Subject: Disinfection robots for our hospitals

Dear design office,

We buy equipment for a group of public hospitals. Staff now disinfect wards with backpack sprayers, which is slow and exposes them. We want a self-driving robot that sprays disinfectant mist indoors, and will tender for 200 a year. Outside outbreaks the same machine should take a tray kit, ordered later, that staff can reach from both sides.

It must pass 800 mm doors and parked beds, so keep it within 560 mm across and 1650 mm high, and within 60 kg empty. It carries 12 kg of liquid, with at least 10 litres in one fill, and makes at least 1 litre of mist an hour, released 1.3 m or more above the floor. The mist must be fine enough not to wet the floor. The liquids are dilute hydrogen peroxide and hypochlorous acid; leaks must not reach the electrics.

It travels at 0.8 m/s and works four hours on a charge. Floors are smooth vinyl, with ramps up to 2.5 degrees. It must see people and stop, and stop again if touched. Once stopped by its emergency button, one nurse must be able to push it aside. As with our mobile medical equipment, we ask that a push of 15 % of its weight, 1.1 m up, does not overturn it.

Our charging docks press two level contacts on the robot's back, 90 and 106 mm above the floor, and supply a 48 V battery at 3 A.

We aim at 14,000 euros each, delivered. Tender rules require that bearings, castors, seals and fans can be bought from more than one maker.

We expect a bidder with the usual trades of a service-robot firm, in house or nearby: casting, welding, machining, printing, sheet metal, plastics moulding and forming, rubber, painting, cable making and electronics assembly.

Kind regards,
Equipment Purchasing

The designer's answer:

**What the ward asks of the chassis**

1. **Load cases.** At the limit the robot weighs 60 + 12 = 72 kg. I size the drive for 3 degrees, 0.5 m/s² and 2 % rolling resistance: 37 + 36 + 14 = 87 N, or 87/2 × 0.0825 = 3.6 N m at each 165 mm wheel. If the castors hang free on a crest, each drive wheel carries about 350 N.

2. **A low base under an open bay.** A closed column with a built-in tank would be easier to seal, but could not take trays. So the body is a barrel with a bay cut through from side to side, and the fogger stands in it on one pillar. Eight slots in the bay's walls wait for the tray kit; plugs close them. Two 5 mm steel hoops carry the shells round the bay. The battery lies on the bottom plate, between the wheels, to keep the mass low.

3. **Two drive wheels in the middle, four castors.** With a single rear castor the weight would sit over the axle and the robot would tip forward. The castors stand 336 mm apart lengthwise and 240 mm across, as far out as their forks can swivel inside the skirt; their wheels pass under its edge. Rigid drive wheels would lose grip on an uneven floor, so they are sprung, with 10 mm of travel each way.

**Driving without a gearbox**

4. **A motor in each wheel.** Between tyre and battery guard there are only 167.5 − 84 = 83.5 mm for a geared motor and its suspension. A frameless 115 × 25 mm motor inside the rim leaves most of that room to the slide. It gives 4.3 N m rated and 10 N m peak against the 3.6 needed. At 93 rpm the robot does 0.8 m/s. Without gears or a brake it can also be pushed aside; the price is that it does not hold on a ramp once unpowered.

5. **A slide that cannot jam.** The tyre overhangs the guide rods by 59 mm, while the bushes on each rod are 34 mm apart. Plain bushes would lock at a friction of 34/(2 × 59) = 0.29, so I use ball bushes. With 350 N up and 50 N sideways at the floor, the worst bush takes (350 × 59 + 50 × 123)/(2 × 34) + 50/4 = 407 N. The driving force of 44 N along the floor brings this to about 431 N. The common 21 × 30 mm bushes would sit 36 mm apart and take 409 N against a rating of 410 N, with nothing left for hard braking. So I take the 22 × 32 mm size, rated at 510 N moving and 784 N at rest. Braking on a crest with the motor's peak of 10 N m loads it with about 512 N, and the robot tipped on to one wheel with 700 × 59/(2 × 34) = 607 N; both are rare, and stay under the 784 N.

6. **Spring force.** Each spring has 79,000 × 2.2⁴/(8 × 19.8³ × 10) = 3.0 N/mm and is compressed by 16.5 mm, so the pair presses a wheel down with 98 N. Stiffer springs would unload the castors, which keep the robot upright.

**Making fog and keeping the liquid in its place**

7. **Ultrasonic discs, not nozzles.** Nozzles need a pump or compressor, and their coarser drops wet the floor. Three 20 W discs make 3 × 0.4 = 1.2 L/h. A fan drives the fog up a chimney through the tank and out of a 50 mm pipe. The elbow blows backward, away from the cameras, with its axis at 1458 mm.

8. **A shallow bath with its own feed.** The bath stays 30 to 33 mm over the discs. A float switch works a solenoid valve that is shut without power; a second float breaks the valve's circuit if the level rises further. A standpipe 9 mm above the full level leads to a 200 mL jar. The tank's own valve shuts when the tank is lifted.

9. **Wetted materials.** Tank, basin and feed post are HDPE, pipe and socket PVC, O-rings EPDM, and the basin's screws stainless 316. The fogger's leads rise inside the pillar and leave through its side, under a closed top, so liquid that runs down them should drip off at their bend outside the pillar. For that they must sag below the hole; in the model they still leave it level.

**Seeing, touching and stopping**

10. **See first, touch last.** A lidar looks out through the slot between base and cone; sonars, infrared sensors and cameras watch the space ahead, above and below its plane. A sprung front panel trips two switches after 1.4 mm of its 6 mm travel. A rubber safety edge runs below it.

11. **Emergency stop.** One contact drops the contactor that feeds drives and fogger; the other opens the driver's enable. The driver then shorts the motor windings, which damps the wheels but lets them roll.

**Covers and purchases at 200 a year**

12. **Formed sheet for the large covers.** Injection tools for covers this size would weigh heavily on 200 robots a year. Large covers are vacuum-formed ABS with routed edges; only smaller, detailed pieces are injection moulded. The tank is rotation moulded. The price aim decides this, and also the flat laser-cut plates on turned posts in place of a cast chassis.

13. **Bought parts.** These include 6003 bearings, 12 mm ball bushes, 50 mm castors, V-rings, O-rings, a 60 mm fan, a 48 V 15 Ah battery, motors, driver, computer and sensors.

**Making**

- Plates, hoops and guards: laser cut, some bent; bottom and neck plates are 6 mm steel for stiffness and threads.
- Wheel parts: turned and milled 6061 aluminium on a stainless axle; bearing seats and pilots are cut round one axis.
- Formed covers: draft so that they leave the tool, holes and edges routed afterwards.
- Feed post, fan hood and valve boss: HDPE, spin-welded, so they need round joints.

**Assembly, cables and service**

1. Build both wheel drives on the bench; fit castors, drives and battery guard to the bottom plate, then controller, springs and bridge.
2. Add posts, deck and computer; lower the cone with neck plate and pillar.
3. Fit the front base shell and bumper, then hoops, capsule shells and liners.
4. Build the fogger on the pillar; add shelf, tank, pipe and elbow.
5. Slide in the battery from behind; fit dock block, rear skirt and hatch.

Wheel leads have a free length for the suspension. The capsule's leads part at two couplers in the neck. Behind the dock block, on four screws, lie the battery's plug and the fuses; two thumb screws then free the battery. A hatch opens on the computer. The tank lifts out once the pipe is drawn.

**Check against the brief**

- Width 560 mm: met, 506 mm across the rubber edge, and 507 mm diagonally with the castors swung out; the wider base asked for below makes it 506 + 50 = 556 mm. Height 1650 mm: met, 1487 mm.
- Empty mass 60 kg: 54 kg by estimate as drawn, but open until the changes below are counted. The larger bottom plate alone adds about 0.06 m² × 47 kg/m² = 2.8 kg; brakes, scanner, safety edges, second valve and larger battery come on top.
- Liquid: met, 11.4 litres, with 12 kg in the load cases.
- Mist 1 L/h: to be tested; 1.2 L/h leaves the discs, but some condenses in the pipe. Dry floor: to be tested.
- Outlet 1.3 m: met, 1458 mm.
- Speed 0.8 m/s: to be tested; the motor's rated speed just gives it, with nothing to spare for the tyres' squash, so a faster winding may be needed. Four hours: to be tested; a new battery gives 720 Wh/150 W = 4.8 h, but the mean draw is an estimate, and brakes, scanner and second valve will raise it, and a pack aged to 80 % gives only 3.8 h, so a larger one must be worked out.
- Ramps: motor torque met. Grip to be tested on damp vinyl: with a wheel at the bottom of its travel the springs press with only 2 × 3.0 × 6.5 = 39 N, besides some 40 N from the weight of the wheel and its drive, while the climb takes 31 + 14 = 45 N in all; their preload must be worked out anew with their travel.
- Push of 15 %: missed. With the leading castors turned inward, rigid drive wheels clear of the floor would allow (168 − 22)/1100 = 13 % of its weight forward; but the sprung wheels help to lean it by 4 degrees first, so I estimate 10 % forward and 12 % sideways. The castors already fill this base, so it must grow: by 50 of the 54 mm still free in the width, and by the missing 5 % × 1100 = 55 mm at each end, as the brief sets no length. Since the width adds only 25/1100 = 2.3 % sideways, the wheels' spring travel must shrink too, at a cost in grip, but not below the (168 + 55) × tan 2.5°/2 = 4.9 mm that the foot of a ramp takes; how far has to be worked out.
- Seeing people: missed, and to be tested: the stop hangs on a lidar and a computer that are not safety-rated. Stopping on touch: missed in part, else to be tested. Nothing feels a touch at the back or above the base, so safety edges must be added there, clear of the charging strips and soft to a greater depth than the robot needs to stop. The last 4.6 mm of bumper travel ask for 0.15²/(2 × 0.0046) = 2.4 m/s² even from 0.15 m/s, so the controller slows the robot to 0.15 m/s near obstacles that lidar or sonars find. Even that takes 72 × 2.4 = 173 N of grip from wheels that the springs press down with 2 × 98 = 196 N and the drives' own weight with some 80 N, which damp vinyl will hardly give, so the panel's travel must grow too. An unseen one at full speed is hit harder. A safety-rated scanner that stops the drives by itself must replace the lidar, with a field longer than the stopping distance, response time included, still to be measured; it strains the price.
- Pushing aside after a stop: to be tested on the level, missed on a ramp. At 2.5 degrees the slope pulls with 72 × 9.81 × sin 2.5° = 31 N against 14 N of rolling resistance, so the robot creeps away. The drive wheels need brakes that close without power and a handle that frees them while the nurse pushes; their place must not set the tyres further from the guide rods, whose bushes already take 431 N of their 510, and is still to be found.
- Resistance to both liquids: to be tested.
- Leaks: missed when the feed valve jams open, else to be tested with water. A feed valve jammed open under a full tank passes 19 L/h and fills the jar in 38 s; the rest spills into the bay. A second valve in series, also shut without power and on the second float's circuit, must prevent this; the feed post has no room to grow for it, so the sump must be laid out anew.
- Tray kit: to be tested once it is designed. The slots are there, and the room once the fogger is out.
- Docks: met, strips at 90 and 106 mm, with terminals for leads of up to 1.5 mm² at 3 A.
- Second sources: met for bearings, castors, seals and fan by standard sizes: 6003 and 12 × 22 × 32 mm, 50 mm with M10 stem, V-120A and metric O-rings, 60 × 60 × 25 mm.
- Price: not costed. Formed covers, flat plates and catalogue parts serve it.

**To be done next**

1. Draw the changes asked for above; the model that follows has none of them yet.
2. Cost the robot, work push and empty mass out again, test touch, braking, ramp and jammed valve, and do every other test left open above, except the tray kit's.
3. Only then release it: all these changes hold it up.

design.py (build123d, millimetres) builds the pieces and their assembly, and ends with product, the parts list, where each made piece names the folder of its shop programs. Its other words: bodies: what moves as one, the first standing still; joins: how the copies of a body hold; joints: a tree, each at 0 in the pose drawn; stops: copies that meet at the end of a range; followers: pushed along until they touch; rolls: how it runs on the floor; springs: their two ends; cables: drawn only; order: each copy with the way it comes from, and how far; show: about six seconds of the product at work; along: threaded on before the wire is fixed; carries: the load of its use; yearly: how many are made in a year; spec: the ratings, loads, sizes and flows of such a product; drives: what moves each axis; tools: tool points with their payload. Part 1 of 5:

FILE: design.py
"""Mist-spraying disinfection robot: a two-wheel tray carrier with an ultrasonic fogger in its bay.

The face looks toward -x. Bearings round the robot (az) are counted from the face toward its left side, -y.
"""

import functools
import math

from build123d import *


# ---- Threads and standard parts
PITCH = {3: 0.5, 4: 0.7, 5: 0.8, 6: 1, 8: 1.25, 16: 1.5, 20: 1.5}
TAP_DRILL = {3: 2.5, 4: 3.3, 5: 4.2, 6: 5, 8: 6.8, 16: 14.5, 20: 18.5}
CLEAR = {3: 3.4, 4: 4.5, 5: 5.5, 6: 6.6, 8: 9, 10: 10.5}
HEADS = {  # across, high, key
    "ISO4762": {3: (5.5, 3, 2.5), 4: (7, 4, 3), 5: (8.5, 5, 4), 6: (10, 6, 5)},
    "ISO7380": {3: (5.7, 1.65, 2), 4: (7.6, 2.2, 2.5), 5: (9.5, 2.75, 3), 8: (14, 4.4, 5)},
    "ISO10642": {3: (6.72, 1.86, 2), 4: (8.96, 2.48, 2.5), 5: (11.2, 3.1, 3)},
    "TAPPING": {3.5: (6.6, 2.9, 2.5), 4.8: (9.1, 3.9, 3)},
}
TAPPING_PILOT, TAPPING_CLEAR = 2.8, 4  # for 3.5 mm screws in plastic
WASHER_T, NUTS = {3: 0.8, 4: 0.8, 5: 1}, {3: (5.5, 3, 2.4), 10: (16, 10, 8.4)}  # nuts: across flats, thread, high
LEAD_IN, SUNK, SEAM = 0.5, 0.2, 0.4
EDGE_BREAK = 0.5  # on cut steel edges that a hand can meet

# ---- Base covers
WALL = 3  # vacuum-formed ABS
SKIRT_R, SKIRT_Z, DRUM_TOP, DRUM_DRAFT, DRUM_EDGE = 238, 51, 243, 1.5, 14  # the skirt does not tuck in, so that it leaves its tool
DRUM_OPENING = 320
SKIRT_SEAM_X, SKIRT_SEAM = 80, 0.8  # behind the light rings, where the front part still passes the tyres as it slides off
DRUM_GATE_X, POST_PLAY = 100, 1.5  # between the posts the top is open as wide as they stand
STUD, STUD_SLOT = (5, 4, 9), 6  # shoulder screws that the top slides under: shoulder, its length, head
WINDOW_Z, WINDOW_END, WINDOW_CORNER = (84, 199), -76, 5.5
TONGUE_HALF, TONGUE_TOP = 125, 100
PANEL_R, PANEL_Z, PANEL_END = 236, (86, 197), -84
PANEL_STEP_AZ, PANEL_STEP_Z = 52.5, 102
RIB_Z, RIB_R, RIB_PROUD, RIB_AZ, RIB_KNEE = (121, 179), 17, 15, 57.5, 20  # the ribs run out with draft
LENS_AZ, LENS_R, LENS_T, LENS_CORNER = (32.3, 51), 237, 2, 6
LENS_SENSOR, LENS_SENSOR_AZ = (20, 12, 10), 41
SONAR_AZ, SONAR_Z, SONAR_PITCH, SONAR_D = (-39, 0, 39), 215, 20, 11
RING_Z, RING_D, RING_LIP, RING_BACK, DISC_D, DISC_BACK = 158, 124, 129, 221, 90, 228
RING_PROUD, DISC_PROUD, DISC_LEDGE, MOULD_WALL, MOULD_DRAFT = 1.5, 2.5, 4, 2.5, 1
DISC_GATE_Z, GATE_POCKET = RING_Z - DISC_D / 2, (12, 0.8)  # the disc is gated on the back of its rim; the ring's ledge is sunk there: across, deep
RAIL_AZ, RAIL_R, RAIL_Z, RAIL_REBATE = 104, 246, (SKIRT_Z, 82), (241, 74)
STRIP_AZ, STRIP_R, STRIP_Z = 100, 253, (49, 73)
RAIL_GROOVE, EDGE_LEAD_AZ, EDGE_LEAD_R, EDGE_LEAD_HOLE = (10.4, 11.8, 3), 6, 200, 10  # dovetail: mouth, floor, depth
EDGE_BUSH, EDGE_BUSH_HOLE = (6, 4, 5), 6.5  # lines the rail where the safety edge's wires pass
DOCK_HALF, DOCK_X, DOCK_R, DOCK_FOOT, DOCK_TOP, DOCK_WALL, DOCK_EDGE, DOCK_LUG_Y = 92, (216, 240), 248, 45, 216, 3, 6, 40
CONTACT, CONTACT_Z, CONTACT_HOLES, JACK_Z = (90, 10, 2), (90, 106), 70, 127
CONTACT_SLEEVE, CONTACT_SLEEVE_HOLE = (6, 3.2, DOCK_WALL), 6.2  # brass: the strips' screws clamp metal on metal, past the plastic
CONE_FOOT, CONE_TOP, CONE_BULGE, CONE_EDGE = (224, 262), (155, 435), 650, 5
CONE_OPENING, CONE_SCREW_R = 262, 140
HATCH, HATCH_OPENING, HATCH_Z = (186, 134, 12), (154, 102, 14), 356  # in the cone's back: the computer passes it
HATCH_SCREW_Y, HATCH_SCREW_Z, HATCH_NUT_HOLE, HATCH_GAP = 83, (296, 398), 6, 1.05  # it lies on the heads of four rivet nuts
HATCH_TAPE = (6, 1.5)  # sponge, squeezed 30 %

# ---- Neck
NECK_PLATE_D, NECK_PLATE_T = 302, 6
NECK_Z = CONE_TOP[1] + NECK_PLATE_T
NECK_R, NECK_H, NECK_DRAFT, NECK_EDGE, NECK_LIP = 144, 35, 3, 5, 115
NECK_GAP_AZ, NECK_FLAT = 47.5, 135
NECK_GAP = [(-75, -20), (48, -20), (24, 19), (45, 46), (-42, 46), (-24, 19)]  # along the rim, above the plate
NECK_EYE, NECK_EYE_Z = (24, 20, 3), 17
NECK_LUG_R, FRONT_LUGS, REAR_LUGS = 121, (-19, 19), (75, 150, 210, 285)
CAMERA_R, CAMERA_HOLES, CAMERA_DIP = 124, 22, 25  # the lenses look down, at the floor and its edges
COUPLER, COUPLER_X, COUPLER_PITCH, COUPLER_HOLES, COUPLER_SLOT = (16, 52, 4), 41, 10, 42, (10, 30, 2)

# ---- Capsule: a barrel with the bay cut through it. Half width, then (radius, turn) arcs below and above the waist
WAIST = (685, 935)
BARREL = (219, ((455, 16), (132, 58)), ((500, 13.5), (123, 61.5)))
BAY = (187, ((390, 13.5), (112, 62)), ((430, 13.5), (131, 64.5)))
CAPSULE_FOOT = 478
BAY_GAP, CHIN_DROP = 3, 2.5  # the shell's opening round the liner, which strays 0.5 % as it is formed
BAY_TAPE = 5  # white sponge that fills this gap
LAP, LAP_Y = (24, 58, 2), 35  # wide, long, thick; where it starts
LINER_WALL, LINER_DRAFT, LINER_PINCH = 4, 3, 6
LINER_GAP, LINER_SEAL_T = 2.2, 3  # sponge between the two halves, squeezed by a quarter
LINER_HOLES = (7, TAPPING_CLEAR)  # the upper screws place the liner; it floats on the lower ones, behind the shelf rails
RIM_Y, RIM_FLAT, RIM_SWEEP = 118, (605, 1000), (149, 1250)
PAD, PAD_AT, PAD_LEAN, PAD_TAPER, PAD_DEPTH, PAD_EDGE, PAD_BLEND = (136, 94, 20), (219, 1008), 3, 42, 48, 7, 20
POD, POD_AT, POD_LEAN, POD_DRAFT, POD_EDGE, POD_BLEND = (154, 78, 14), (192, 1100), 34, 3, 6, 4
FACE, FACE_UP = (116, 42, 8), 16
EYE_D, EYE_PITCH, EYE_UP = 8, 26, -27
SCREEN, SCREEN_UP, SCREEN_T, SCREEN_GLASS = (110, 62, 4), 4, 10, (4, 1.5)  # the glass: overlap, thickness
STOP_Z, BUTTON_Z, BUTTON_HOLE = 885, 835, 16.2
ROOF_CAMERA_X, ROOF_CAMERA_Z, ROOF_CAMERA_D = -60, 1147, 12  # ahead of the pipe, clear of the plume
SLOT, SLOT_Y, SLOT_Z = (32, 7), 55, (724, 928)
PLUG_ROOT = 0.7  # half the wall of a slot's plug, in the corner of its hollow
BLOCK_Z, BLOCK_H, BLOCK_END, BLOCK_SCREW_Y, BLOCK_HOLES = (694, 903), 20, 92, 81, (192, 204)
SHELF_Z, SHELF_TOP, SHELF_END, SHELF_HALF, SHELF_ARC, SHELF_CORNER, SHELF_EDGE = 702, 716, 176, 166, 260, 28, 9
SHELF_PLAY, SHELF_NOTCH = 1.5, (110, 7)
SHELF_WALL = 8  # bears a hand on its rim
SHELF_RAIL, SHELF_SCREW = (24, 94, 16), (163, 60)  # width, half length, height; x, y
SHELF_SEAT = SHELF_Z - 0.1  # the formed floor stays a little thicker than the wall
PIPE_D, PIPE_WALL, PIPE_TOP = 50, 2, 1418
PIPE_LEAD_IN = (3, 15)  # long, angle: for the O-ring, ISO 3601-2
ELBOW_R, ELBOW_SOCKET, ELBOW_D, ELBOW_MOUTH, ELBOW_BEAD = 40, 25, 54, 20, (58, 4)

# ---- Fogger
FOOT_R, FOOT_Z, FOOT_DRAFT, FOOT_EDGE = 146, (558, 601), 3, 4.5
FOOT_OPENING = (224, 154, 22)
FLOOR_D, FLOOR_T = 272, 4
FLOOR_Z = FOOT_Z[1] - WALL - FLOOR_T
FOGGER = (248, 178, 27)
CASE_TOP, CASE_DRAFT, CASE_EDGE = 697, 1, 4.5
READOUT, READOUT_Z = (116, 46, 3.5), 642
BASIN, LEDGE_Z, BASIN_DRAFT, BASIN_EDGE = (222, 152, 20), 676, 4, 5
BASIN_TOP = CASE_TOP + WALL
SUMP, SUMP_X, SUMP_Z = (134, 108, 22), -29, 630
BASIN_SCREWS = [(x, y) for x in (-94, 94) for y in (-59, 59)]
ATOMISERS, ATOMISER_D = [(13, -19), (13, 19), (-16, 0)], 26  # under the chimney's mouth
BATH = (662, 665, 671)  # the feed opens, 30 over the discs; it shuts; the flood switch breaks its circuit
LEVEL_AT, FLOOD_AT, LEVEL_D = (-52, -26), (-52, 26), 8
FLOAT, FLOAT_DRAUGHT = (20, 7.6, 14), 7.5  # outside, bore, high
LEVEL_REST, FLOOD_REST, FLOAT_STOP = 18, 30, 52  # the collars under the two floats and over them, above the sump's floor
DRAIN_AT, OVERFLOW_AT, FITTING_D, FITTING_BORE, OVERFLOW_Z = (-24, 35), (-45, 0), 14, 8, 674  # the overflow stands near the middle, where the bath slops least
HOSE, HOSE_TOP, HOSE_Z, HOSE_BEND, HOSE_END, HOSE_HOLE, BARB_L = (14, 10), 618, 538, 42, 160, 20, 16
HANGER, HANGER_Y, HANGER_T, HANGER_SCREWS = (40, 24), 110, 2.5, [(DRAIN_AT[0] + k * 12, 96) for k in (-1, 1)]  # wide, foot
JAR, JAR_WALL, JAR_MOUTH, JAR_LID, JAR_AT = (89, 40), 1.5, 80, (92, 11, 2), (-74, 0)  # neck 89-400; the lid: across, high, its top
JAR_SCREW_Y, JAR_VENT_X, JAR_HOSE_L, SPILL_SLOT = 14, -34, 34, (28, 12)  # from the jar's middle; the slot leads from its vent past the lid's edge
VALVE_AT, VALVE_THREAD = (-72, 0), 20
VALVE_BOSS, VALVE_HEAD = (35, 9, 25), 3  # flange, its height, spigot
VALVE_BORE, VALVE_SEAT, VALVE_LIFT, VALVE_SPARE = 14.2, 11, 4, 2  # the feed post holds it open, though the tank sit 3 high or 2 low
FEED_POST, FEED_SPIGOT = (30, 48), (24, 4)  # across, and its end from the sump's floor
PROBE, PROBE_NOSE = (14, 62), 7  # enters the tank's valve
PROBE_SEAL, PROBE_GROOVE = (11, 2), (2.5, 58)  # squeezed 20 %; the groove: wide, its middle
FEED_THREAD, FEED_THREAD_L, FEED_BORE, FEED_NECK = 16, 13, (10, 44), 4  # the solenoid valve's cavity, and the passage above it
FEED_INLET, FEED_OUTLET = (3, 67), (4, 10)  # cross holes: diameter, height
FEED_ORIFICE, FEED_SEAT, FEED_STROKE = 2, 16, 1.5  # 6 to 19 L/h from an empty to a full tank
FAN_COLLAR, FAN_ROOF, FAN_WINDOW = (59, 16, 55.8, 52), 2, (16, 7)  # outside, height, spigot, bore; the windows: from the middle, high
FAN_X, FAN, FAN_T, FAN_HOLES, FAN_BORE, FAN_HUB = 73, 60, 25, 50, 57, 31
GASKET_T, GASKET_SEATED, GASKET_W = 3, 2, 7  # closed-cell foam, squeezed by the tank's weight
TANK_Z, TANK_WALL, TANK_EDGE = (BASIN_TOP + GASKET_SEATED, 1012), 4, 7
TANK_PLUG, CHIMNEY_D, CHIMNEY_DRAFT = 8, 50, 1
TANK_FOOT, TANK_FOOT_Y, TANK_FOOT_H, TANK_DRAFT = (160, 24, 11.5), 49, 13, 10  # they stand lower than the valve
GRIP, GRIP_X, GRIP_DEPTH, GRIP_DRAFT = (45, 90, 14), 74.5, 32, 3
GRIP_LIP, GRIP_LIP_X = (32, 116, 10), 56
FILLER_AT, FILLER_D = (18, 61), 40
SOCKET_D, SOCKET_H, SOCKET_DEPTH = 76, 33, 27
SPIGOT_D, SPIGOT_L, SOCKET_BORE, SEAL, SEAL_GROOVE = 48, 20, 36, (41, 5), (41.6, 6, 9)  # root, width, below the flange: squeezed 20 %
PIPE_SEAL, PIPE_GROOVE = (50, 2), (53.6, 2.5, 8)  # root, width, below the mouth: squeezed 10 %, so that one hand draws the pipe
MIST_BOARD, MIST_BOARD_X, BOARD_T, BOARD_LIFT, BOARD_EDGE = (64, 92), 80, 1.6, 6, 4.5
MIST_PLUGS = {"J1": (-17, 33), "J2": (-4, 37), "J3": (-23, -18), "J4": (-23, 12), "J5": (-23, 22), "J6": (0, -37), "J7": (-23, -29), "J8": (-13, -37), "J9": (6, 37)}
FEED_PLUG_PITCH = 2  # JST PH, which no other lead of the board fits
SHIELD, SHIELD_T, SHIELD_LIFT = (68, 100, 5), 1.5, 18
VENTS = [(-20, y) for y in range(-74, -40, 10)]
VENT = (70, 5)

# ---- Chassis
PLATE_Z, PLATE_T, PLATE_R = 70, 6, 233
PLATE_TOP = PLATE_Z + PLATE_T
WHEEL_WELL = (90, 144)  # half length, inner edge
CASTOR_BASE, CASTOR_TRACK = 336, 240  # as far out as their forks swivel inside the skirt; their wheels pass under it
POSTS = [(x, y) for x in (-117, 117) for y in (-156, 156)]
POST_D, DECK_Z, DECK_T, DECK_D = 18, 280, 4, 424
DECK_TOP = DECK_Z + DECK_T
UPPER_POST_R, UPPER_POST_AZ = 120, (-135, -90, -30, 30, 90, 135)  # the rear pair stands clear of the hatch
LUG, LUG_AZ, LUG_HOLE_R, LUG_Z = (16, 32, 18), (-61, 0, 61, 119, 241), 212, 61  # wide, long, high
BATTERY, BATTERY_PLAY, BATTERY_PLUG_Y = (220, 160, 80), 1, -55  # 48 V 15 Ah
KEEPER, KEEPER_X, KEEPER_SCREWS = (120, 38, 22), BATTERY[0] / 2 + BATTERY_PLAY, [(136, -35), (136, 35)]  # wide, foot, high
GUARD_T, GUARD_LONG, GUARD_FOOT, GUARD_LIP, GUARD_GAP, GUARD_HOLES = 3, 200, 26, (140, 24), 3, (140, 196)
GUARD_TOP = PLATE_TOP + BATTERY[2] + GUARD_GAP + GUARD_T
BATTERY_PAD, BATTERY_PAD_T = (100, 140), 4
GUARD_SIDE = BATTERY[1] / 2 + BATTERY_PLAY + GUARD_T
LEAD_CLAMP_X, LEAD_Y = -85, 93
BRIDGE_Z, BRIDGE_T, BRIDGE, BRIDGE_GAP = 206, 4, (290, 290, 14), (-55, 108)
BRIDGE_TOP = BRIDGE_Z + BRIDGE_T
DOCK_SCREW_Z = (LUG_Z, LUG_Z + BRIDGE_Z - PLATE_Z)
BRIDGE_TAIL, BRIDGE_HOLES = (92, 228), [((102, 0), 52), ((96, -66), 30)]  # half width, radius
STANDOFFS = [(x, y) for x in (-125, 125) for y in (-125, 125)]
GUIDE, GUIDE_X, GUIDE_Y, GUIDE_HOLES = (60, 32, 82), -186, 62, 48  # twice as long as a rib lies off the pin
PIN_SLOT = (10.2, 8.2)  # wide enough for the panel to tilt when it is hit on one side
PIN_Z, PIN_D, PIN_L, BUMPER_TRAVEL = sum(RIB_Z) / 2, 8, 80, 6
INSERT, INSERT_HOLE = (8, 12.7), 14  # heat-set insert M6: its hole, its length; the hole's depth
BUMPER_SPRING = (0.8, 12, 7, 29)  # wire, outside, coils, free length
SWITCH, SWITCH_HOLES, SWITCH_PLUNGER = (49.2, 24.2, 17.5), 25.4, (10.6, 34)  # basic switch: its plunger trips in 0.4 and runs on for 5.5
SWITCH_Z, SWITCH_GAP, SWITCH_THREAD = 129, 1, 10  # it stands on the guide's inner side
BUMPER_BOSS, BUMPER_BOSS_Y = (45, 32), 54  # wide, high
SWITCH_X = GUIDE_X - BUMPER_TRAVEL + SWITCH_GAP + SWITCH_PLUNGER[1]

# ---- Electronics: length, width, height, place
DRIVER, DRIVER_X = (95, 140, 26), -5
CONTROLLER, CONTROLLER_X = (70, 76, 18), -50
CONTACTOR, CONTACTOR_AT = (44, 44, 36), (50, 39)
COMPUTER, COMPUTER_X = (115, 110, 45), 15
CONVERTER, CONVERTER_Y = (74, 50, 28), 163
EAR, EAR_T = 12, 3  # mounting ears of these cases
LIDAR_X, LIDAR_D, LIDAR_H, LIDAR_HOLES = -115, 76, 41, 40
SPEAKER_X = 168
DECK_HOLES = [BRIDGE_HOLES[0], ((-60, 0), 28)]
POWER_BOARD, POWER_BOARD_X, POWER_POST = (84, 170), 162, (31, 4)  # hangs under the bridge, behind the dock block; a fifth post backs the fuses
POWER_PLUGS = {"J1": (28, 66), "J2": (-29, 66), "J3": (-29, 17), "J4": (-29, 6), "J5": (-33, -17), "J6": (-29, -5), "J7": (34, -58), "J8": (34, -70), "J9": (-29, 47), "J10": (-33, 31), "J11": (-33, -45)}

# ---- Wheel drive, sizes outward from the robot's middle plane
WHEEL_D, WHEEL_W, TRACK, TYRE_EDGE = 165, 45, 380, 6
RIM_D, RIM_WALL, RIM_PILOT = 141, 5, 1.5
RIM_FLANGE, RIM_BORE = (148, 3), 128  # counterface of the V-ring V-120A: flat from the shaft + 4 to the shaft + 22
RIM_AT = (TRACK - WHEEL_W) / 2
STATOR_D, STACK, ROTOR_BORE, STATOR_TURN = 115, 25, 72, 277.5  # frameless motor 115 x 25
HOUSING_D, HOUSING_AT, HOUSING_L, HOUSING_FLOOR, HOUSING_SEAT, HOUSING_ROOM = 125, 146, 58, 14, 26.5, 111.4
AXLE_SEAT, AXLE_SINK, AXLE_HEAD = 22, 6, (15, 4.5)
BEARING = (17, 35, 10)  # 6003
HUB_AT, HUB_L, HUB_SEAT, HUB_FLANGE, HUB_BORE, HUB_SCREWS, BEARING_SPAN = 166.5, 42.5, 33, 80, 30, 56, 25.5
AXLE_AT, AXLE_END = HOUSING_AT + HOUSING_FLOOR - AXLE_SINK, 205.5
CLIP_AT, CLIP_GROOVE = HUB_AT + BEARING_SPAN + BEARING[2], (16.2, 1.1)  # DIN 471 17 x 1
ENCODER, READER_T, READER_HOLES = (60, 44, 2), 4, [(-14, 35), (14, 35)]  # the reader stands 0.5 off the ring
MOTOR_SEAL = (7, 9, 9)  # V-ring V-120A: height, fitted width, height of its spread lip
LEAD_HOLE, LEAD_HOLE_D, LEAD_SLOT, LEAD_SEAL = (0, 48), 12, 33, (18, 12)
CARRIAGE, CARRIAGE_UP = (120, 66, 30), 7.5
CARRIAGE_SCREWS = [(x, y) for x in (-22, 22) for y in (21.5, 46.5)]
DOWELS, DOWEL = [(-28, 34), (28, 34)], (4, 16)
ROD_X, ROD_D, SPRING_TRAVEL = 44, 12, 10
ROD_Y = HOUSING_AT - CARRIAGE[2] / 2
BUSH, SPRING_WASHER = (22, 32), (24, 13, 2.5)  # ball bush LME12UU, washer ISO 7089
CARRIAGE_Z = (WHEEL_D / 2 + CARRIAGE_UP, WHEEL_D / 2 + CARRIAGE_UP + CARRIAGE[1])
SPRING_Z = CARRIAGE_Z[1] + SPRING_WASHER[2]
BUFFER_D, BUFFER_BORE, BUFFER_T = 24, 11.6, CARRIAGE_Z[0] - SPRING_TRAVEL - PLATE_TOP
BUMP_STOP = (16, BUFFER_BORE)  # a hard polyurethane tube ends the wheel's rise, and with it the robot's lean
WHEEL_SPRING = (2.2, 22, 10, 64)  # wire, outside, coils, free length: 100 N a wheel, so that the castors stay loaded

# ---- Upper frame
HOOP_Y, HOOP_T, HOOP_INSET, HOOP_PLAY, HOOP_FOOT, HOOP_NOTCH = 28, 5, 8, 2.5, 92, (196, 962, 1066)
SPACER_D, SPACERS = 12, [(-145, 1102), (145, 1102)]
CROSS_BAR, CROSS_BARS = 14, [(x, z) for x in (-193, 193) for z in (725, 925)]
SHELL_BOSS, BOSS_PILOT, BOSS_HOLE = (18, 15.8), (8, 4), 17  # across, long
FOOT_BAR, FOOT_BAR_X, FOOT_BAR_HOLES = (30, 19), 70, (7, 28)
PILLAR_D, PILLAR_BORE, PILLAR_CIRCLE, PILLAR_THREAD = 50, 30, 40, 15
PILLAR_SEAL, PILLAR_SEAL_Z, PILLAR_NOTCH = (58, 49.6, 16), 503.5, 56  # the liners squeeze it by a quarter
FOGGER_POST_D, LOOM_HOLE, LOOM_AT, LOOM_EXIT, LOOM_Z = 10, 22, (0, 62), 18, 568

UP, DOWN = (0, 0, 1), (0, 0, -1)
ON = (Align.CENTER, Align.CENTER, Align.MIN)
UNDER = (Align.CENTER, Align.CENTER, Align.MAX)


# ================================================================ Places and shared shapes


def sin(angle):
    return math.sin(math.radians(angle))


def cos(angle):
    return math.cos(math.radians(angle))


def tan(angle):
    return math.tan(math.radians(angle))


def around(r, az):
    return (-r * cos(az), -r * sin(az))


def grid(x, y, at=(0, 0)):
    return [(at[0] + i * x / 2, at[1] + k * y / 2) for i in (-1, 1) for k in (-1, 1)]


def aim(at, way):
    return Plane(at, z_dir=way).location


def facing(r, az, z):
    """A plane on the robot's round side: z outward, y up."""
    return Plane((*around(r, az), z), x_dir=(sin(az), -cos(az), 0), z_dir=(*around(1, az), 0))


def turned(az):
    return Location((0, 0, 0), (0, 0, az))


def grown(size, by):
    """A rounded rectangle, larger all round."""
    return (size[0] + 2 * by, size[1] + 2 * by, size[2] + by)


def ear_holes(size, x=0):
    """The four screws of an electronics case."""
    return grid(size[0] - 20, size[1] + EAR, (x, 0))


def board_holes(size, x=0):
    return grid(size[0] - 2 * BOARD_EDGE, size[1] - 2 * BOARD_EDGE, (x, 0))


def drill_depth(d, depth):
    """The core hole under a blind thread."""
    return depth + 3 * PITCH[d]


def sink(d):
    """The countersink that takes an ISO 10642 head SUNK below the face."""
    return HEADS["ISO10642"][d][0] + 2 * SUNK


def tapped(d, depth):
    """Blind threads at the current locations."""
    Cylinder(d / 2, depth, align=UNDER, mode=Mode.SUBTRACT)
    Cylinder(TAP_DRILL[d] / 2, drill_depth(d, depth), align=UNDER, mode=Mode.SUBTRACT)


def pilot_holes(depth):
    """Blind holes for tapping screws at the current locations, with the drill's point."""
    Cylinder(TAPPING_PILOT / 2, depth, align=UNDER, mode=Mode.SUBTRACT)
    with Locations((0, 0, -depth)):
        Cone(0, TAPPING_PILOT / 2, TAPPING_PILOT / 2 / tan(59), align=UNDER, mode=Mode.SUBTRACT)


def holes(places, d):
    """Round holes in the current sketch."""
    with Locations(*places):
        Circle(d / 2, mode=Mode.SUBTRACT)


def section(points):
    """A half section (r, z) to revolve."""
    with BuildSketch() as half:
        Polygon(*points, align=None)
    return Plane.XZ * half.sketch


def drum_r(z):
    return SKIRT_R - (z - SKIRT_Z) * tan(DRUM_DRAFT)


@functools.cache
def drum(inset, foot=SKIRT_Z):
    with BuildPart() as body:
        with BuildSketch(Plane.XZ) as half:
            Polygon((0, foot), (drum_r(foot) - inset, foot), (drum_r(DRUM_TOP - inset) - inset, DRUM_TOP - inset), (0, DRUM_TOP - inset), align=None)
            fillet(half.vertices().group_by(Axis.Y)[-1].sort_by(Axis.X)[-1], DRUM_EDGE - inset)
        revolve(axis=Axis.Z)
    return body.part


@functools.cache
def fender(inset, below=0):
    """The bumper panel's body with its two ribs."""
    r = PANEL_R + RIB_PROUD - RIB_R
    with BuildPart() as rib:
        with BuildLine() as path:
            bow = ThreePointArc(around(r, -RIB_AZ), around(r, 0), around(r, RIB_AZ))
            for end, way in ((0, -1), (1, 1)):
                knee = JernArc(bow @ end, way * (bow % end), RIB_KNEE, way * (87 - RIB_AZ))
                PolarLine(knee @ 1, 45, direction=knee % 1)
        with BuildSketch(Plane(path.wire() @ 0, z_dir=path.wire() % 0)):
            Circle(RIB_R - inset)
        sweep(path=path.wire())
    with BuildPart() as body:
        with Locations((0, 0, PANEL_Z[0] - below)):
            Cylinder(PANEL_R - inset, PANEL_Z[1] - PANEL_Z[0] + 2 * below, align=ON)
        with Locations(*[(0, 0, z) for z in RIB_Z]):
            add(rib.part)
    return body.part


CONE_CENTRE = RadiusArc(CONE_FOOT, CONE_TOP, -CONE_BULGE).arc_center


def cone_r(z, inset=0):
    return CONE_CENTRE.X + math.sqrt((CONE_BULGE - inset) ** 2 - (z - CONE_CENTRE.Y) ** 2)


def cone_lean(z):
    return math.degrees(math.asin((z - CONE_CENTRE.Y) / CONE_BULGE))


def on_cone(y, z):
    """A plane on the cone's back: z outward, y up."""
    return Plane(facing(cone_r(z), 180 + math.degrees(math.asin(y / cone_r(z))), z).location * Rot(-cone_lean(z), 0, 0))


@functools.cache
def cone(inset, below=0):
    side = lambda z: (cone_r(z, inset), z)
    low, high = CONE_FOOT[1] - below, CONE_TOP[1] - inset
    with BuildPart() as body:
        with BuildSketch(Plane.YZ) as half:
            with BuildLine():
                ThreePointArc(side(low), side((low + high) / 2), side(high))
                Polyline(side(high), (0, high), (0, low), side(low))
            make_face()
            fillet(half.vertices().group_by(Axis.Y)[-1].sort_by(Axis.X)[-1], CONE_EDGE - inset)
        revolve(axis=Axis.Z)
    return body.part


def flank(shape, inset=0, drop=0):
    """The arcs of a capsule outline, as three points each, from the waist to the bottom and from the waist to the top."""
    half, low, high = shape
    runs = []
    for z, way, arcs in ((WAIST[0] - drop, -1, low), (WAIST[1], 1, high)):
        x, angle, run = half, 0, []
        for r, turn in (*arcs, (None, 90 - sum(turn for _, turn in arcs))):
            r = r or x / cos(angle)
            cx, cz = x - r * cos(angle), z - way * r * sin(angle)
            run.append([(cx + (r - inset) * cos(a), cz + way * (r - inset) * sin(a)) for a in (angle, angle + turn / 2, angle + turn)])
            angle += turn
            x, z = cx + r * cos(angle), cz + way * r * sin(angle)
        runs.append(run)
    return runs


@functools.cache
def outline(shape, inset=0, drop=0, whole=True):
    low, high = flank(shape, inset, drop)
    with BuildSketch() as sketch:
        with BuildLine():
            for arc in low + high:
                ThreePointArc(*arc)
            Line(low[0][0], high[0][0])
            if whole:
                mirror(about=Plane.YZ)
            else:
                Line(low[-1][-1], high[-1][-1])
        make_face()
    return sketch.sketch


def leaning(at, lean, inset):
    """A flat on the capsule's wall: z outward, y up."""
    return Plane((-at[0], 0, at[1]), x_dir=(0, -1, 0), z_dir=(-cos(lean), 0, sin(lean))).offset(-inset)


def pad_plane(inset=0):
    return leaning(PAD_AT, PAD_LEAN, inset)


def pod_plane(inset=0):
    return leaning(POD_AT, POD_LEAN, inset)


def barrel(inset, bump, blend):
    """One half of the capsule, facing -x, with a bump blended in."""
    with BuildPart() as body:
        with BuildSketch(Plane.YZ):
            add(outline(BARREL, inset, whole=False))
        revolve(axis=Axis.Z, revolution_arc=180)
        add(bump)
        fillet(body.edges(Select.NEW), blend + inset)
    return body.part


@functools.cache
def front_body(inset):
    """With the pad of the face."""
    flat = grown(PAD, -inset * tan((90 - PAD_TAPER) / 2))
    with BuildPart() as pad:
        with BuildSketch(pad_plane(inset)):
            RectangleRounded(*flat)
        with BuildSketch(pad_plane(inset + PAD_DEPTH)):
            RectangleRounded(*grown(flat, PAD_DEPTH * tan(PAD_TAPER)))
        loft(ruled=True)
        fillet(pad.faces().filter_by(pad_plane()).sort_by(Axis.X)[0].edges(), PAD_EDGE - inset)
    return barrel(inset, pad.part, PAD_BLEND)


@functools.cache
def rear_body(inset):
    """With the pod of the touch screen on its shoulder."""
    with BuildPart() as pod:
        for x in (230, 40):
            with BuildSketch(Plane.YZ.offset(-x)):
                with Locations((0, POD_AT[1])):
                    RectangleRounded(*grown(POD, (POD_AT[0] - x) * tan(POD_DRAFT) - inset))
        loft(ruled=True)
        split(bisect_by=pod_plane(inset), keep=Keep.BOTTOM)
        fillet(pod.faces().filter_by(pod_plane())[0].edges(), POD_EDGE - inset)
    return barrel(inset, pod.part, POD_BLEND)


def liner_inset(y):
    """How far the liner's back lies inside the bay's outline."""
    return LINER_PINCH - y * tan(LINER_DRAFT)


def liner_x(y):
    """The liner's bay side at the waist."""
    return BAY[0] - LINER_WALL - liner_inset(y)


def bay_plug(inset, y0, y1):
    """The flared room of the left half of the bay."""
    with BuildPart() as body:
        for y in (y0, y1):
            with BuildSketch(Plane.XZ.offset(y)):
                add(outline(BAY, inset + liner_inset(y)))
        loft(ruled=True)
    return body.part


def rim_y(z):
    """How far the liner's rim stands from the middle plane."""
    past, r = (RIM_FLAT[0] - z, RIM_SWEEP[0]) if z < RIM_FLAT[0] else (max(z - RIM_FLAT[1], 0), RIM_SWEEP[1])
    return RIM_Y + r - math.sqrt(r * r - past * past)


def tub(size, z0, z1, draft, edge, x=0, y=0):
    """A rounded box that narrows from z0 to its closed end at z1, where its edge is rounded."""
    with BuildPart() as body:
        for z, by in ((z0, 0), (z1, -abs(z1 - z0) * tan(draft))):
            with BuildSketch(Plane.XY.offset(z)):
                with Locations((x, y)):
                    RectangleRounded(*grown(size, by))
        loft(ruled=True)
        fillet(body.edges().group_by(Axis.Z)[-1 if z1 > z0 else 0], edge)
    return body.part


def mouths(body, z):
    """The edges of the openings in a body's level face."""
    face = max((face for face in body.faces().filter_by(Axis.Z) if abs(face.center().Z - z) < 0.01), key=lambda face: face.area)
    return [wire.edges() for wire in face.inner_wires()]


def angle_section(foot, high, t):
    """A strip with one bend: its foot lies along x, its leg stands along y, the outer corner at the origin."""
    with BuildSketch() as sketch:
        with BuildLine():
            FilletPolyline((t / 2, high), (t / 2, t / 2), (foot, t / 2), radius=1.5 * t)
        trace(line_width=t)
    return sketch.sketch


def foot(inset, below=0):
    low, high = FOOT_Z[0] - below, FOOT_Z[1] - inset
    r = lambda z: FOOT_R - inset - (z - FOOT_Z[0]) * tan(FOOT_DRAFT)
    with BuildPart() as body:
        with Locations((0, 0, low)):
            Cone(r(low), r(high), high - low, align=ON)
        fillet(body.edges().group_by(Axis.Z)[-1], FOOT_EDGE - inset)
    return body.part


def case(inset, below=0):
    low = FOOT_Z[1] - below
    return tub(grown(FOGGER, (CASE_TOP - low) * tan(CASE_DRAFT) - inset), low, CASE_TOP - inset, CASE_DRAFT, CASE_EDGE - inset)


def basin(outset):
    """The basin's hollow, or with outset its outside."""
    with BuildPart() as body:
        add(tub(grown(BASIN, outset), BASIN_TOP, LEDGE_Z - outset, BASIN_DRAFT, BASIN_EDGE + outset))
        add(tub(grown(SUMP, outset), LEDGE_Z, SUMP_Z - outset, BASIN_DRAFT, BASIN_EDGE + outset, SUMP_X))
    return body.part


def tray(inset, above=0):
    """The shelf's dish: straight ends between two bowed sides."""
    with BuildPart() as body:
        for z in (SHELF_Z + inset, SHELF_TOP + above):
            by = inset + (SHELF_TOP - z) * tan(BASIN_DRAFT)
            with BuildSketch(Plane.XY.offset(z)) as plan:
                Rectangle(2 * (SHELF_END - by), 4 * SHELF_HALF)
                for side in (-1, 1):
                    with Locations((0, side * (SHELF_ARC - SHELF_HALF))):
                        Circle(SHELF_ARC - by, mode=Mode.INTERSECT)
                fillet(plan.vertices(), SHELF_CORNER - by)
        loft(ruled=True)
        fillet(body.edges().group_by(Axis.Z)[0], SHELF_EDGE - inset)
    return body.part


@functools.cache
def tank(inset):
    """The tank's outside, or with inset its hollow: two feet below, two wells for the fingers above."""
    low, high = TANK_Z[0] + inset, TANK_Z[1] - inset
    middle, floor = sum(TANK_Z) / 2, low - TANK_PLUG
    with BuildPart() as body:
        with BuildSketch(Plane.XY.offset(low)):
            RectangleRounded(*grown(FOGGER, -inset))
        extrude(amount=high - low)
        fillet(body.edges().group_by(Axis.Z)[0] + body.edges().group_by(Axis.Z)[-1], TANK_EDGE - inset)
        add(tub(grown(BASIN, -1 - inset * tan(25)), low, floor, 40, TANK_EDGE - inset))
        for side in (-1, 1):
            add(tub(grown(TANK_FOOT, -inset * tan(45 - TANK_DRAFT / 2)), floor, floor - TANK_FOOT_H, TANK_DRAFT, TANK_EDGE - inset, y=side * TANK_FOOT_Y))
            add(tub(grown(GRIP, inset), high, high - GRIP_DEPTH, GRIP_DRAFT, TANK_EDGE + inset, side * GRIP_X), mode=Mode.SUBTRACT)
        fillet([edge for root in mouths(body, floor) for edge in root], 3 + inset)
        waist = CHIMNEY_D / 2 - (TANK_Z[1] - middle) * tan(CHIMNEY_DRAFT) + inset
        ends = [(waist + (TANK_Z[1] + 10 - middle) * tan(CHIMNEY_DRAFT), z) for z in (TANK_Z[0] - 10, TANK_Z[1] + 10)]
        revolve(section([(0, ends[0][1]), ends[0], (waist, middle), ends[1], (0, ends[1][1])]), Axis.Z, mode=Mode.SUBTRACT)
        fillet([edge for mouth in [*mouths(body, high), min(mouths(body, floor), key=len)] for edge in mouth], TANK_EDGE - 1 - inset)
    return body.part


# ================================================================ Covers


def window_front():
    """The bumper's window seen from the front, round the tongue that the red lenses lie beside."""
    with BuildSketch() as sketch:
        with Locations((0, sum(WINDOW_Z) / 2)):
            Rectangle(2 * TONGUE_HALF + 60, WINDOW_Z[1] - WINDOW_Z[0])
        with Locations((0, TONGUE_TOP)):
            Rectangle(2 * TONGUE_HALF, 40, align=(Align.CENTER, Align.MAX), mode=Mode.SUBTRACT)
        fillet(sketch.vertices().group_by(Axis.Y)[0], WINDOW_CORNER)
        fillet(sketch.vertices().group_by(Axis.Y)[-1], WINDOW_CORNER)
    return sketch.sketch


def window_side():
    """The end of the bumper's window and the light ring's hole, seen from the left."""
    with BuildSketch() as sketch:
        with Locations((WINDOW_END, sum(WINDOW_Z) / 2)):
            RectangleRounded(118, WINDOW_Z[1] - WINDOW_Z[0], WINDOW_CORNER, align=(Align.MAX, Align.CENTER))
        with Locations((0, RING_Z)):
            Circle(RING_D / 2 + 0.2)
    return sketch.sketch


def dock_notch():
    with BuildSketch() as sketch:
        with Locations((0, DOCK_TOP + 1)):
            RectangleRounded(2 * DOCK_HALF + 2, DOCK_TOP - SKIRT_Z + 20, 11, align=(Align.CENTER, Align.MAX))
    return sketch.sketch


def drum_opening():
    with BuildSketch() as sketch:
        Circle(DRUM_OPENING / 2)
        RectangleRounded(2 * DRUM_GATE_X, 2 * (POSTS[-1][1] + POST_PLAY) + POST_D, 7)
    return sketch.sketch


def drum_slots(places, wide):
    """From each post or stud into the opening, so that both parts of the skirt slide off lengthwise."""
    with BuildSketch() as sketch:
        for x, y in places:
            SlotCenterPoint((math.copysign(DRUM_GATE_X, x), y), (x, y), wide)
    return sketch.sketch


@functools.cache
def skirt_ring():
    """The base's whole wall, before it is parted."""
    with BuildPart() as ring:
        add(drum(0))
        add(drum(WALL), mode=Mode.SUBTRACT)
        with BuildSketch(Plane.XY.offset(DRUM_TOP)):
            add(drum_opening())
            add(drum_slots(POSTS, POST_D + 2 * POST_PLAY))
            add(drum_slots(STANDOFFS, STUD_SLOT))
        extrude(amount=-2 * WALL, mode=Mode.SUBTRACT)
        with Locations(*[facing(drum_r(LUG_Z), az, LUG_Z) for az in (*LUG_AZ, EDGE_LEAD_AZ)]):
            Hole(CLEAR[4] / 2, 10)
    return ring.part


def make_base_shell():
    with BuildPart() as shell:
        add(skirt_ring())
        split(bisect_by=Plane.YZ.offset(SKIRT_SEAM_X), keep=Keep.BOTTOM)
        with BuildSketch(facing(150, 0, 0)):
            add(window_front())
        extrude(amount=100, mode=Mode.SUBTRACT)
        with BuildSketch(Plane.XZ):
            add(window_side())
        extrude(amount=250, both=True, mode=Mode.SUBTRACT)
        with Locations(*[facing(drum_r(SONAR_Z), az, SONAR_Z) for az in SONAR_AZ]):
            with GridLocations(SONAR_PITCH, 0, 2, 1):
                Hole(SONAR_D / 2 + 0.1, 10)
    return shell.part


def make_rear_skirt():
    """Slides off backward, over the dock block."""
    with BuildPart() as skirt:
        add(skirt_ring())
        split(bisect_by=Plane.YZ.offset(SKIRT_SEAM_X + SKIRT_SEAM))
        with BuildSketch(facing(200, 180, 0)):
            add(dock_notch())
        extrude(amount=50, mode=Mode.SUBTRACT)
    return skirt.part


def make_bumper_panel():
    with BuildPart() as panel:
        add(fender(0))
        add(fender(WALL, 1), mode=Mode.SUBTRACT)
        split(bisect_by=Plane.YZ.offset(PANEL_END), keep=Keep.BOTTOM)
        with BuildSketch():
            Polygon((0, 0), around(450, -PANEL_STEP_AZ), around(450, PANEL_STEP_AZ), align=None)
        extrude(amount=PANEL_STEP_Z, dir=UP, mode=Mode.SUBTRACT)
    return panel.part


def make_bumper_boss():
    """Bonded behind the panel: takes a guide pin and its spring, and works a switch."""
    face, seat = GUIDE_X - BUMPER_TRAVEL, GUIDE_X + GUIDE[0] - PIN_L
    with BuildPart() as boss:
        with Locations((face, -BUMPER_BOSS_Y, 0)):
            Box(60, *BUMPER_BOSS, align=(Align.MAX, Align.CENTER, Align.CENTER))
        Cylinder(PANEL_R - WALL, 2 * BUMPER_BOSS[1], mode=Mode.INTERSECT)
        with Locations(aim((face, -GUIDE_Y, 0), (1, 0, 0))):
            Hole(BUMPER_SPRING[1] / 2 + 0.75, face - seat)
            Hole(INSERT[0] / 2, face - seat + INSERT_HOLE)
    return boss.part


def make_lens():
    """Red infrared window beside the tongue: thin sheet, bent hot. It starts at the origin, z outward."""
    high = TONGUE_TOP - WINDOW_Z[0]
    with BuildPart() as lens:
        with BuildSketch(Plane.ZY):
            with Locations((-LENS_T / 2, 0)):
                Rectangle(LENS_T, high)
        revolve(axis=Axis((0, 0, -LENS_R), (0, 1, 0)), revolution_arc=LENS_AZ[1] - LENS_AZ[0])
        fillet(lens.edges().filter_by(Axis.Z).group_by(Axis.X)[0], LENS_CORNER)
    return lens.part


def side_cone(d, back, way):
    """About the light ring's axis, d across at the distance back; with way +1 it widens outward by the draft."""
    with BuildPart() as body:
        with Locations(facing(back, 90, RING_Z)):
            Cone(d / 2, d / 2 + way * 25 * tan(MOULD_DRAFT), 25, align=ON)
    return body.part


def make_light_ring():
    """A channel that follows the base's curve; its lip lies on the shell, its ledge carries the disc."""
    seat, ledge = DISC_D + 0.4, DISC_BACK - MOULD_WALL
    with BuildPart() as lip:
        add(side_cone(RING_LIP, RING_BACK, -1))
        add(drum(0), mode=Mode.SUBTRACT)
    with BuildPart() as channel:
        add(side_cone(RING_D - 0.5 - 2 * MOULD_WALL, RING_BACK, -1))
        add(drum(MOULD_WALL - RING_PROUD), mode=Mode.INTERSECT)
        add(side_cone(seat + 2 * MOULD_WALL, ledge, 1), mode=Mode.SUBTRACT)
        fillet(channel.faces().filter_by(GeomType.CONE).sort_by(Axis.Y)[0].edges(), MOULD_WALL / 2)
    with BuildPart() as pocket:
        with BuildSketch(facing(DISC_BACK, 90, RING_Z)):
            Circle(seat / 2)
            with Locations((0, DISC_GATE_Z - RING_Z)):
                Circle(GATE_POCKET[0] / 2, mode=Mode.INTERSECT)
        extrude(amount=-GATE_POCKET[1])
    with BuildPart() as ring:
        add(side_cone(RING_D - 0.5, RING_BACK, 1))
        add(lip.part)
        add(drum(-RING_PROUD), mode=Mode.INTERSECT)
        add(channel.part, mode=Mode.SUBTRACT)
        add(side_cone(seat, DISC_BACK, 1), mode=Mode.SUBTRACT)
        add(side_cone(DISC_D - 2 * DISC_LEDGE, ledge, 1), mode=Mode.SUBTRACT)
        add(pocket.part, mode=Mode.SUBTRACT)
    return ring.part


def disc_room():
    with BuildPart() as room:
        add(side_cone(DISC_D - 2 * MOULD_WALL, DISC_BACK, -1))
        add(drum(MOULD_WALL - DISC_PROUD), mode=Mode.INTERSECT)
        fillet(room.faces().sort_by(Axis.Y)[0].edges(), MOULD_WALL / 4)
    return room.part


def make_side_disc():
    with BuildPart() as disc:
        add(side_cone(DISC_D, DISC_BACK, -1))
        add(drum(-DISC_PROUD), mode=Mode.INTERSECT)
        add(disc_room(), mode=Mode.SUBTRACT)
    return disc.part


GROOVE_R = RAIL_R - RAIL_GROOVE[2]


def dovetail(less=0):
    mouth, floor = (wide / 2 - less for wide in RAIL_GROOVE[:2])
    return [(RAIL_R, LUG_Z - mouth), (GROOVE_R + less, LUG_Z - floor), (GROOVE_R + less, LUG_Z + floor), (RAIL_R, LUG_Z + mouth)]


def rail_section():
    """(r, z) of the extrusion that carries the rubber strip; its back follows the skirt."""
    return [(drum_r(RAIL_Z[0]), RAIL_Z[0]), (RAIL_R, RAIL_Z[0]), *dovetail(), (RAIL_R, RAIL_Z[1] - 2), (RAIL_R - 2, RAIL_Z[1]), (RAIL_REBATE[0], RAIL_Z[1]), RAIL_REBATE, (drum_r(RAIL_REBATE[1]), RAIL_REBATE[1])]


def make_bumper_rail():
    with BuildPart() as rail:
        revolve(turned(180 - RAIL_AZ) * section(rail_section()), Axis.Z, 2 * RAIL_AZ)
        with Locations(*[facing(GROOVE_R, az, LUG_Z) for az in LUG_AZ[:3]]):
            CounterSinkHole(CLEAR[4] / 2, sink(4) / 2, 12, 90)
        with Locations(facing(GROOVE_R, EDGE_LEAD_AZ, LUG_Z)):
            Hole(EDGE_BUSH_HOLE / 2, 12)
    return rail.part


def make_rubber_strip():
    """A safety edge: it closes a contact where it is pressed, and pulls out of the rail by hand."""
    with BuildPart() as strip:
        with BuildSketch(Plane.XZ.rotated((0, 0, 180 - STRIP_AZ))) as profile:
            with Locations((RAIL_R, STRIP_Z[0])):
                Rectangle(STRIP_R - RAIL_R, STRIP_Z[1] - STRIP_Z[0], align=Align.MIN)
            fillet(profile.vertices().group_by(Axis.X)[-1], 6)
            Polygon(*dovetail(0.05)[::-1], align=None)
        revolve(axis=Axis.Z, revolution_arc=2 * STRIP_AZ)
    return strip.part


def dock_body(inset):
    with BuildPart() as body:
        for x in (DOCK_X[0], DOCK_X[1] - inset):
            with BuildSketch(facing(x, 180, (DOCK_TOP + DOCK_FOOT) / 2)):
                RectangleRounded(*grown((2 * DOCK_HALF, DOCK_TOP - DOCK_FOOT, 10), -inset - (x - DOCK_X[0]) * tan(MOULD_DRAFT)))
        loft(ruled=True)
        Cylinder(DOCK_R - inset, DOCK_TOP, rotation=(0, 0, 180), align=ON, mode=Mode.INTERSECT)
        fillet([edge for edge in body.edges().filter_by(Axis.Z) if edge.center().X > DOCK_X[1] - inset - 0.1], 100 - inset)
        walls = [face for face in body.faces() if abs(face.normal_at().X) < 0.1]
        fillet([edge for face in walls for edge in face.edges() if edge.bounding_box().min.X > DOCK_X[0] + 1], DOCK_EDGE - inset)
    return body.part


def make_dock_block():
    """The door to battery and fuses; it carries the charging strips and the jack."""
    with BuildPart() as block:
        add(dock_body(0))
        add(dock_body(DOCK_WALL), mode=Mode.SUBTRACT)
        for heights, pitch, d in ((CONTACT_Z, CONTACT_HOLES, CONTACT_SLEEVE_HOLE), (DOCK_SCREW_Z, 2 * DOCK_LUG_Y, CLEAR[4])):
            with Locations(*[facing(DOCK_X[1], 180, z) for z in heights]):
                with GridLocations(pitch, 0, 2, 1):
                    Hole(d / 2, DOCK_WALL + 1)
        with Locations(facing(DOCK_X[1], 180, JACK_Z)):
            Hole(BUTTON_HOLE / 2, DOCK_WALL + 1)
    return block.part

def make_contact():
    """Charging strip."""
    with BuildPart() as strip:
        with BuildSketch():
            SlotOverall(*CONTACT[:2])
        extrude(amount=CONTACT[2])
        with Locations((0, 0, CONTACT[2])):
            with GridLocations(CONTACT_HOLES, 0, 2, 1):
                CounterSinkHole(CLEAR[3] / 2, HEADS["ISO10642"][3][0] / 2, counter_sink_angle=90)
    return strip.part


HATCH_AT = on_cone(0, HATCH_Z)
HATCH_SCREWS = [on_cone(side * HATCH_SCREW_Y, z).location for z in HATCH_SCREW_Z for side in (-1, 1)]


def make_cone():
    with BuildPart() as skirt:
        add(cone(0))
        add(cone(WALL, 1), mode=Mode.SUBTRACT)
        with BuildSketch(Plane.XY.offset(CONE_TOP[1])):
            Circle(CONE_OPENING / 2)
            with PolarLocations(CONE_SCREW_R, 6):
                Circle(CLEAR[4] / 2)
        extrude(amount=-WALL - 1, mode=Mode.SUBTRACT)
        with BuildSketch(HATCH_AT):
            RectangleRounded(*HATCH_OPENING)
        extrude(amount=40, both=True, mode=Mode.SUBTRACT)
        with Locations(*HATCH_SCREWS):
            Hole(HATCH_NUT_HOLE / 2, 2 * WALL)
    return skirt.part


def cone_patch(size, near, far):
    """What lies so far outside the cone, within a rounded rectangle about the hatch's middle, which is the origin."""
    with BuildPart() as patch:
        with BuildSketch():
            RectangleRounded(*size)
        extrude(amount=50, both=True)
        add(HATCH_AT.to_local_coords(cone(-far)), mode=Mode.INTERSECT)
        add(HATCH_AT.to_local_coords(cone(-near)), mode=Mode.SUBTRACT)
    return patch.part


def hatch_holes():
    return [HATCH_AT.location.inverse() * at * Pos(0, 0, HATCH_GAP + WALL) for at in HATCH_SCREWS]


def make_hatch():
    """The door to computer, converters and the neck's plugs."""
    with BuildPart() as hatch:
        add(cone_patch(HATCH, HATCH_GAP, HATCH_GAP + WALL))
        with Locations(*hatch_holes()):
            Hole(CLEAR[5] / 2, 2 * WALL)
    return hatch.part


def make_hatch_seal():
    wide, thick = HATCH_TAPE
    with BuildPart() as seal:
        add(cone_patch(grown(HATCH_OPENING, 1 + wide), HATCH_GAP - thick, HATCH_GAP))
        with BuildSketch():
            RectangleRounded(*grown(HATCH_OPENING, 1))
        extrude(amount=50, both=True, mode=Mode.SUBTRACT)
    return seal.part


def neck(inset, below=0):
    """Round, with a flat at each side camera."""
    r = lambda z: NECK_R - inset - z * tan(NECK_DRAFT)
    with BuildPart() as body:
        with Locations((0, 0, -below)):
            Cone(r(-below), r(NECK_H - inset), NECK_H - inset + below, align=ON)
        for side in (-1, 1):
            flat = facing(NECK_FLAT - inset, side * NECK_GAP_AZ, 0).location * Rot(-NECK_DRAFT, 0, 0)
            split(bisect_by=Plane(flat), keep=Keep.BOTTOM)
        fillet([edge for edge in body.edges() if edge.bounding_box().size.Z > 1 and edge.center().X < 0], 20 - inset)
        fillet(body.edges().group_by(Axis.Z)[-1], NECK_EDGE - inset)
    return body.part


def neck_gap(side):
    """The waisted gap of the left (+1) or right side camera."""
    with BuildSketch(facing(90, side * NECK_GAP_AZ, 0)) as gap:
        Polygon(*[(side * along, up) for along, up in NECK_GAP][::side], align=None)
    return gap.sketch


@functools.cache
def neck_covers():
    """The neck's ring, parted by the two gaps: front, rear."""
    with BuildPart() as ring:
        add(neck(0, -SEAM))
        add(neck(WALL, 1), mode=Mode.SUBTRACT)
        Hole(NECK_LIP)
        with Locations(*[around(NECK_LUG_R, az) for az in FRONT_LUGS + REAR_LUGS]):
            Hole(CLEAR[4] / 2)
        for side in (-1, 1):
            extrude(neck_gap(side), amount=60, mode=Mode.SUBTRACT)
        with BuildSketch(facing(130, 0, NECK_EYE_Z)):
            RectangleRounded(*NECK_EYE)
        extrude(amount=20, mode=Mode.SUBTRACT)
    return ring.solids().sort_by(Axis.X)


def make_front_neck_cover():
    return neck_covers()[0]


def make_rear_neck_cover():
    return neck_covers()[1]


def capsule_half(body):
    with BuildPart() as shell:
        add(body(0))
        add(body(WALL), mode=Mode.SUBTRACT)
        split(bisect_by=Plane.XY.offset(CAPSULE_FOOT))
        split(bisect_by=Plane.YZ.offset(-SEAM / 2), keep=Keep.BOTTOM)
        with BuildSketch(Plane.XZ):
            add(outline(BAY, -BAY_GAP, CHIN_DROP))
        extrude(amount=250, both=True, mode=Mode.SUBTRACT)
        with Locations((0, 0, 1100)):
            Cylinder(PIPE_D / 2 + 0.5, 100, align=ON, mode=Mode.SUBTRACT)
    return shell.part


def make_front_shell():
    with BuildPart() as shell:
        add(capsule_half(front_body))
        with BuildSketch(pad_plane()):
            with Locations((0, FACE_UP)):
                RectangleRounded(*grown(FACE, 0.2))
            with Locations((0, EYE_UP)):
                with GridLocations(EYE_PITCH, 0, 3, 1):
                    Circle(EYE_D / 2)
        extrude(amount=WALL + 1, both=True, mode=Mode.SUBTRACT)
        with Locations((ROOF_CAMERA_X, 0, ROOF_CAMERA_Z + 10)):
            Hole(ROOF_CAMERA_D / 2 + 0.1, 20)
    return shell.part


def roof_arc():
    """The inside of the capsule's roof, a sphere: its radius and the height of its centre."""
    arc = ThreePointArc(*flank(BARREL, WALL)[1][-1], mode=Mode.PRIVATE)
    return arc.radius, arc.arc_center.Y


def lap_arc():
    """The radius that lays a lap strip's edges on the roof, and the angles where it starts and that it spans."""
    r = math.sqrt(roof_arc()[0] ** 2 - (LAP[0] / 2) ** 2)
    return r, math.degrees(LAP_Y / r), math.degrees(LAP[1] / r)


def make_lap_strip():
    """Bonded under the front shell's roof; the rear shell laps over it. It starts at the origin, z outward."""
    r, _, span = lap_arc()
    with BuildPart() as strip:
        with BuildSketch(Plane.ZY):
            with Locations((-LAP[2] / 2, 0)):
                Rectangle(LAP[2], LAP[0])
        revolve(axis=Axis((0, 0, -r), (0, 1, 0)), revolution_arc=span)
    return strip.part


def boss_outside():
    (d, long), (pilot, proud) = SHELL_BOSS, BOSS_PILOT
    return [(pilot / 2 - LEAD_IN, proud), (pilot / 2, proud - LEAD_IN), (pilot / 2, 0), (d / 2, 0), (d / 2, -long)]


def make_shell_boss():
    """Bonded into a shell on the bench: its pilot enters a cross bar, and a screw draws it home."""
    with BuildPart() as boss:
        revolve(section([(0, BOSS_PILOT[1]), *boss_outside(), (0, -SHELL_BOSS[1])]), Axis.Z)
        with Locations((0, 0, BOSS_PILOT[1])):
            pilot_holes(BOSS_HOLE)
    return boss.part


def make_rear_shell():
    """Built facing -x like the front shell."""
    with BuildPart() as shell:
        add(capsule_half(rear_body))
        with BuildSketch(pod_plane()):
            with Locations((0, SCREEN_UP)):
                RectangleRounded(*grown(SCREEN, 0.2))
        extrude(amount=WALL + 1, both=True, mode=Mode.SUBTRACT)
        with Locations(*[facing(BARREL[0], 0, z) for z in (STOP_Z, BUTTON_Z)]):
            Hole(BUTTON_HOLE / 2, 2 * WALL)
    return shell.part
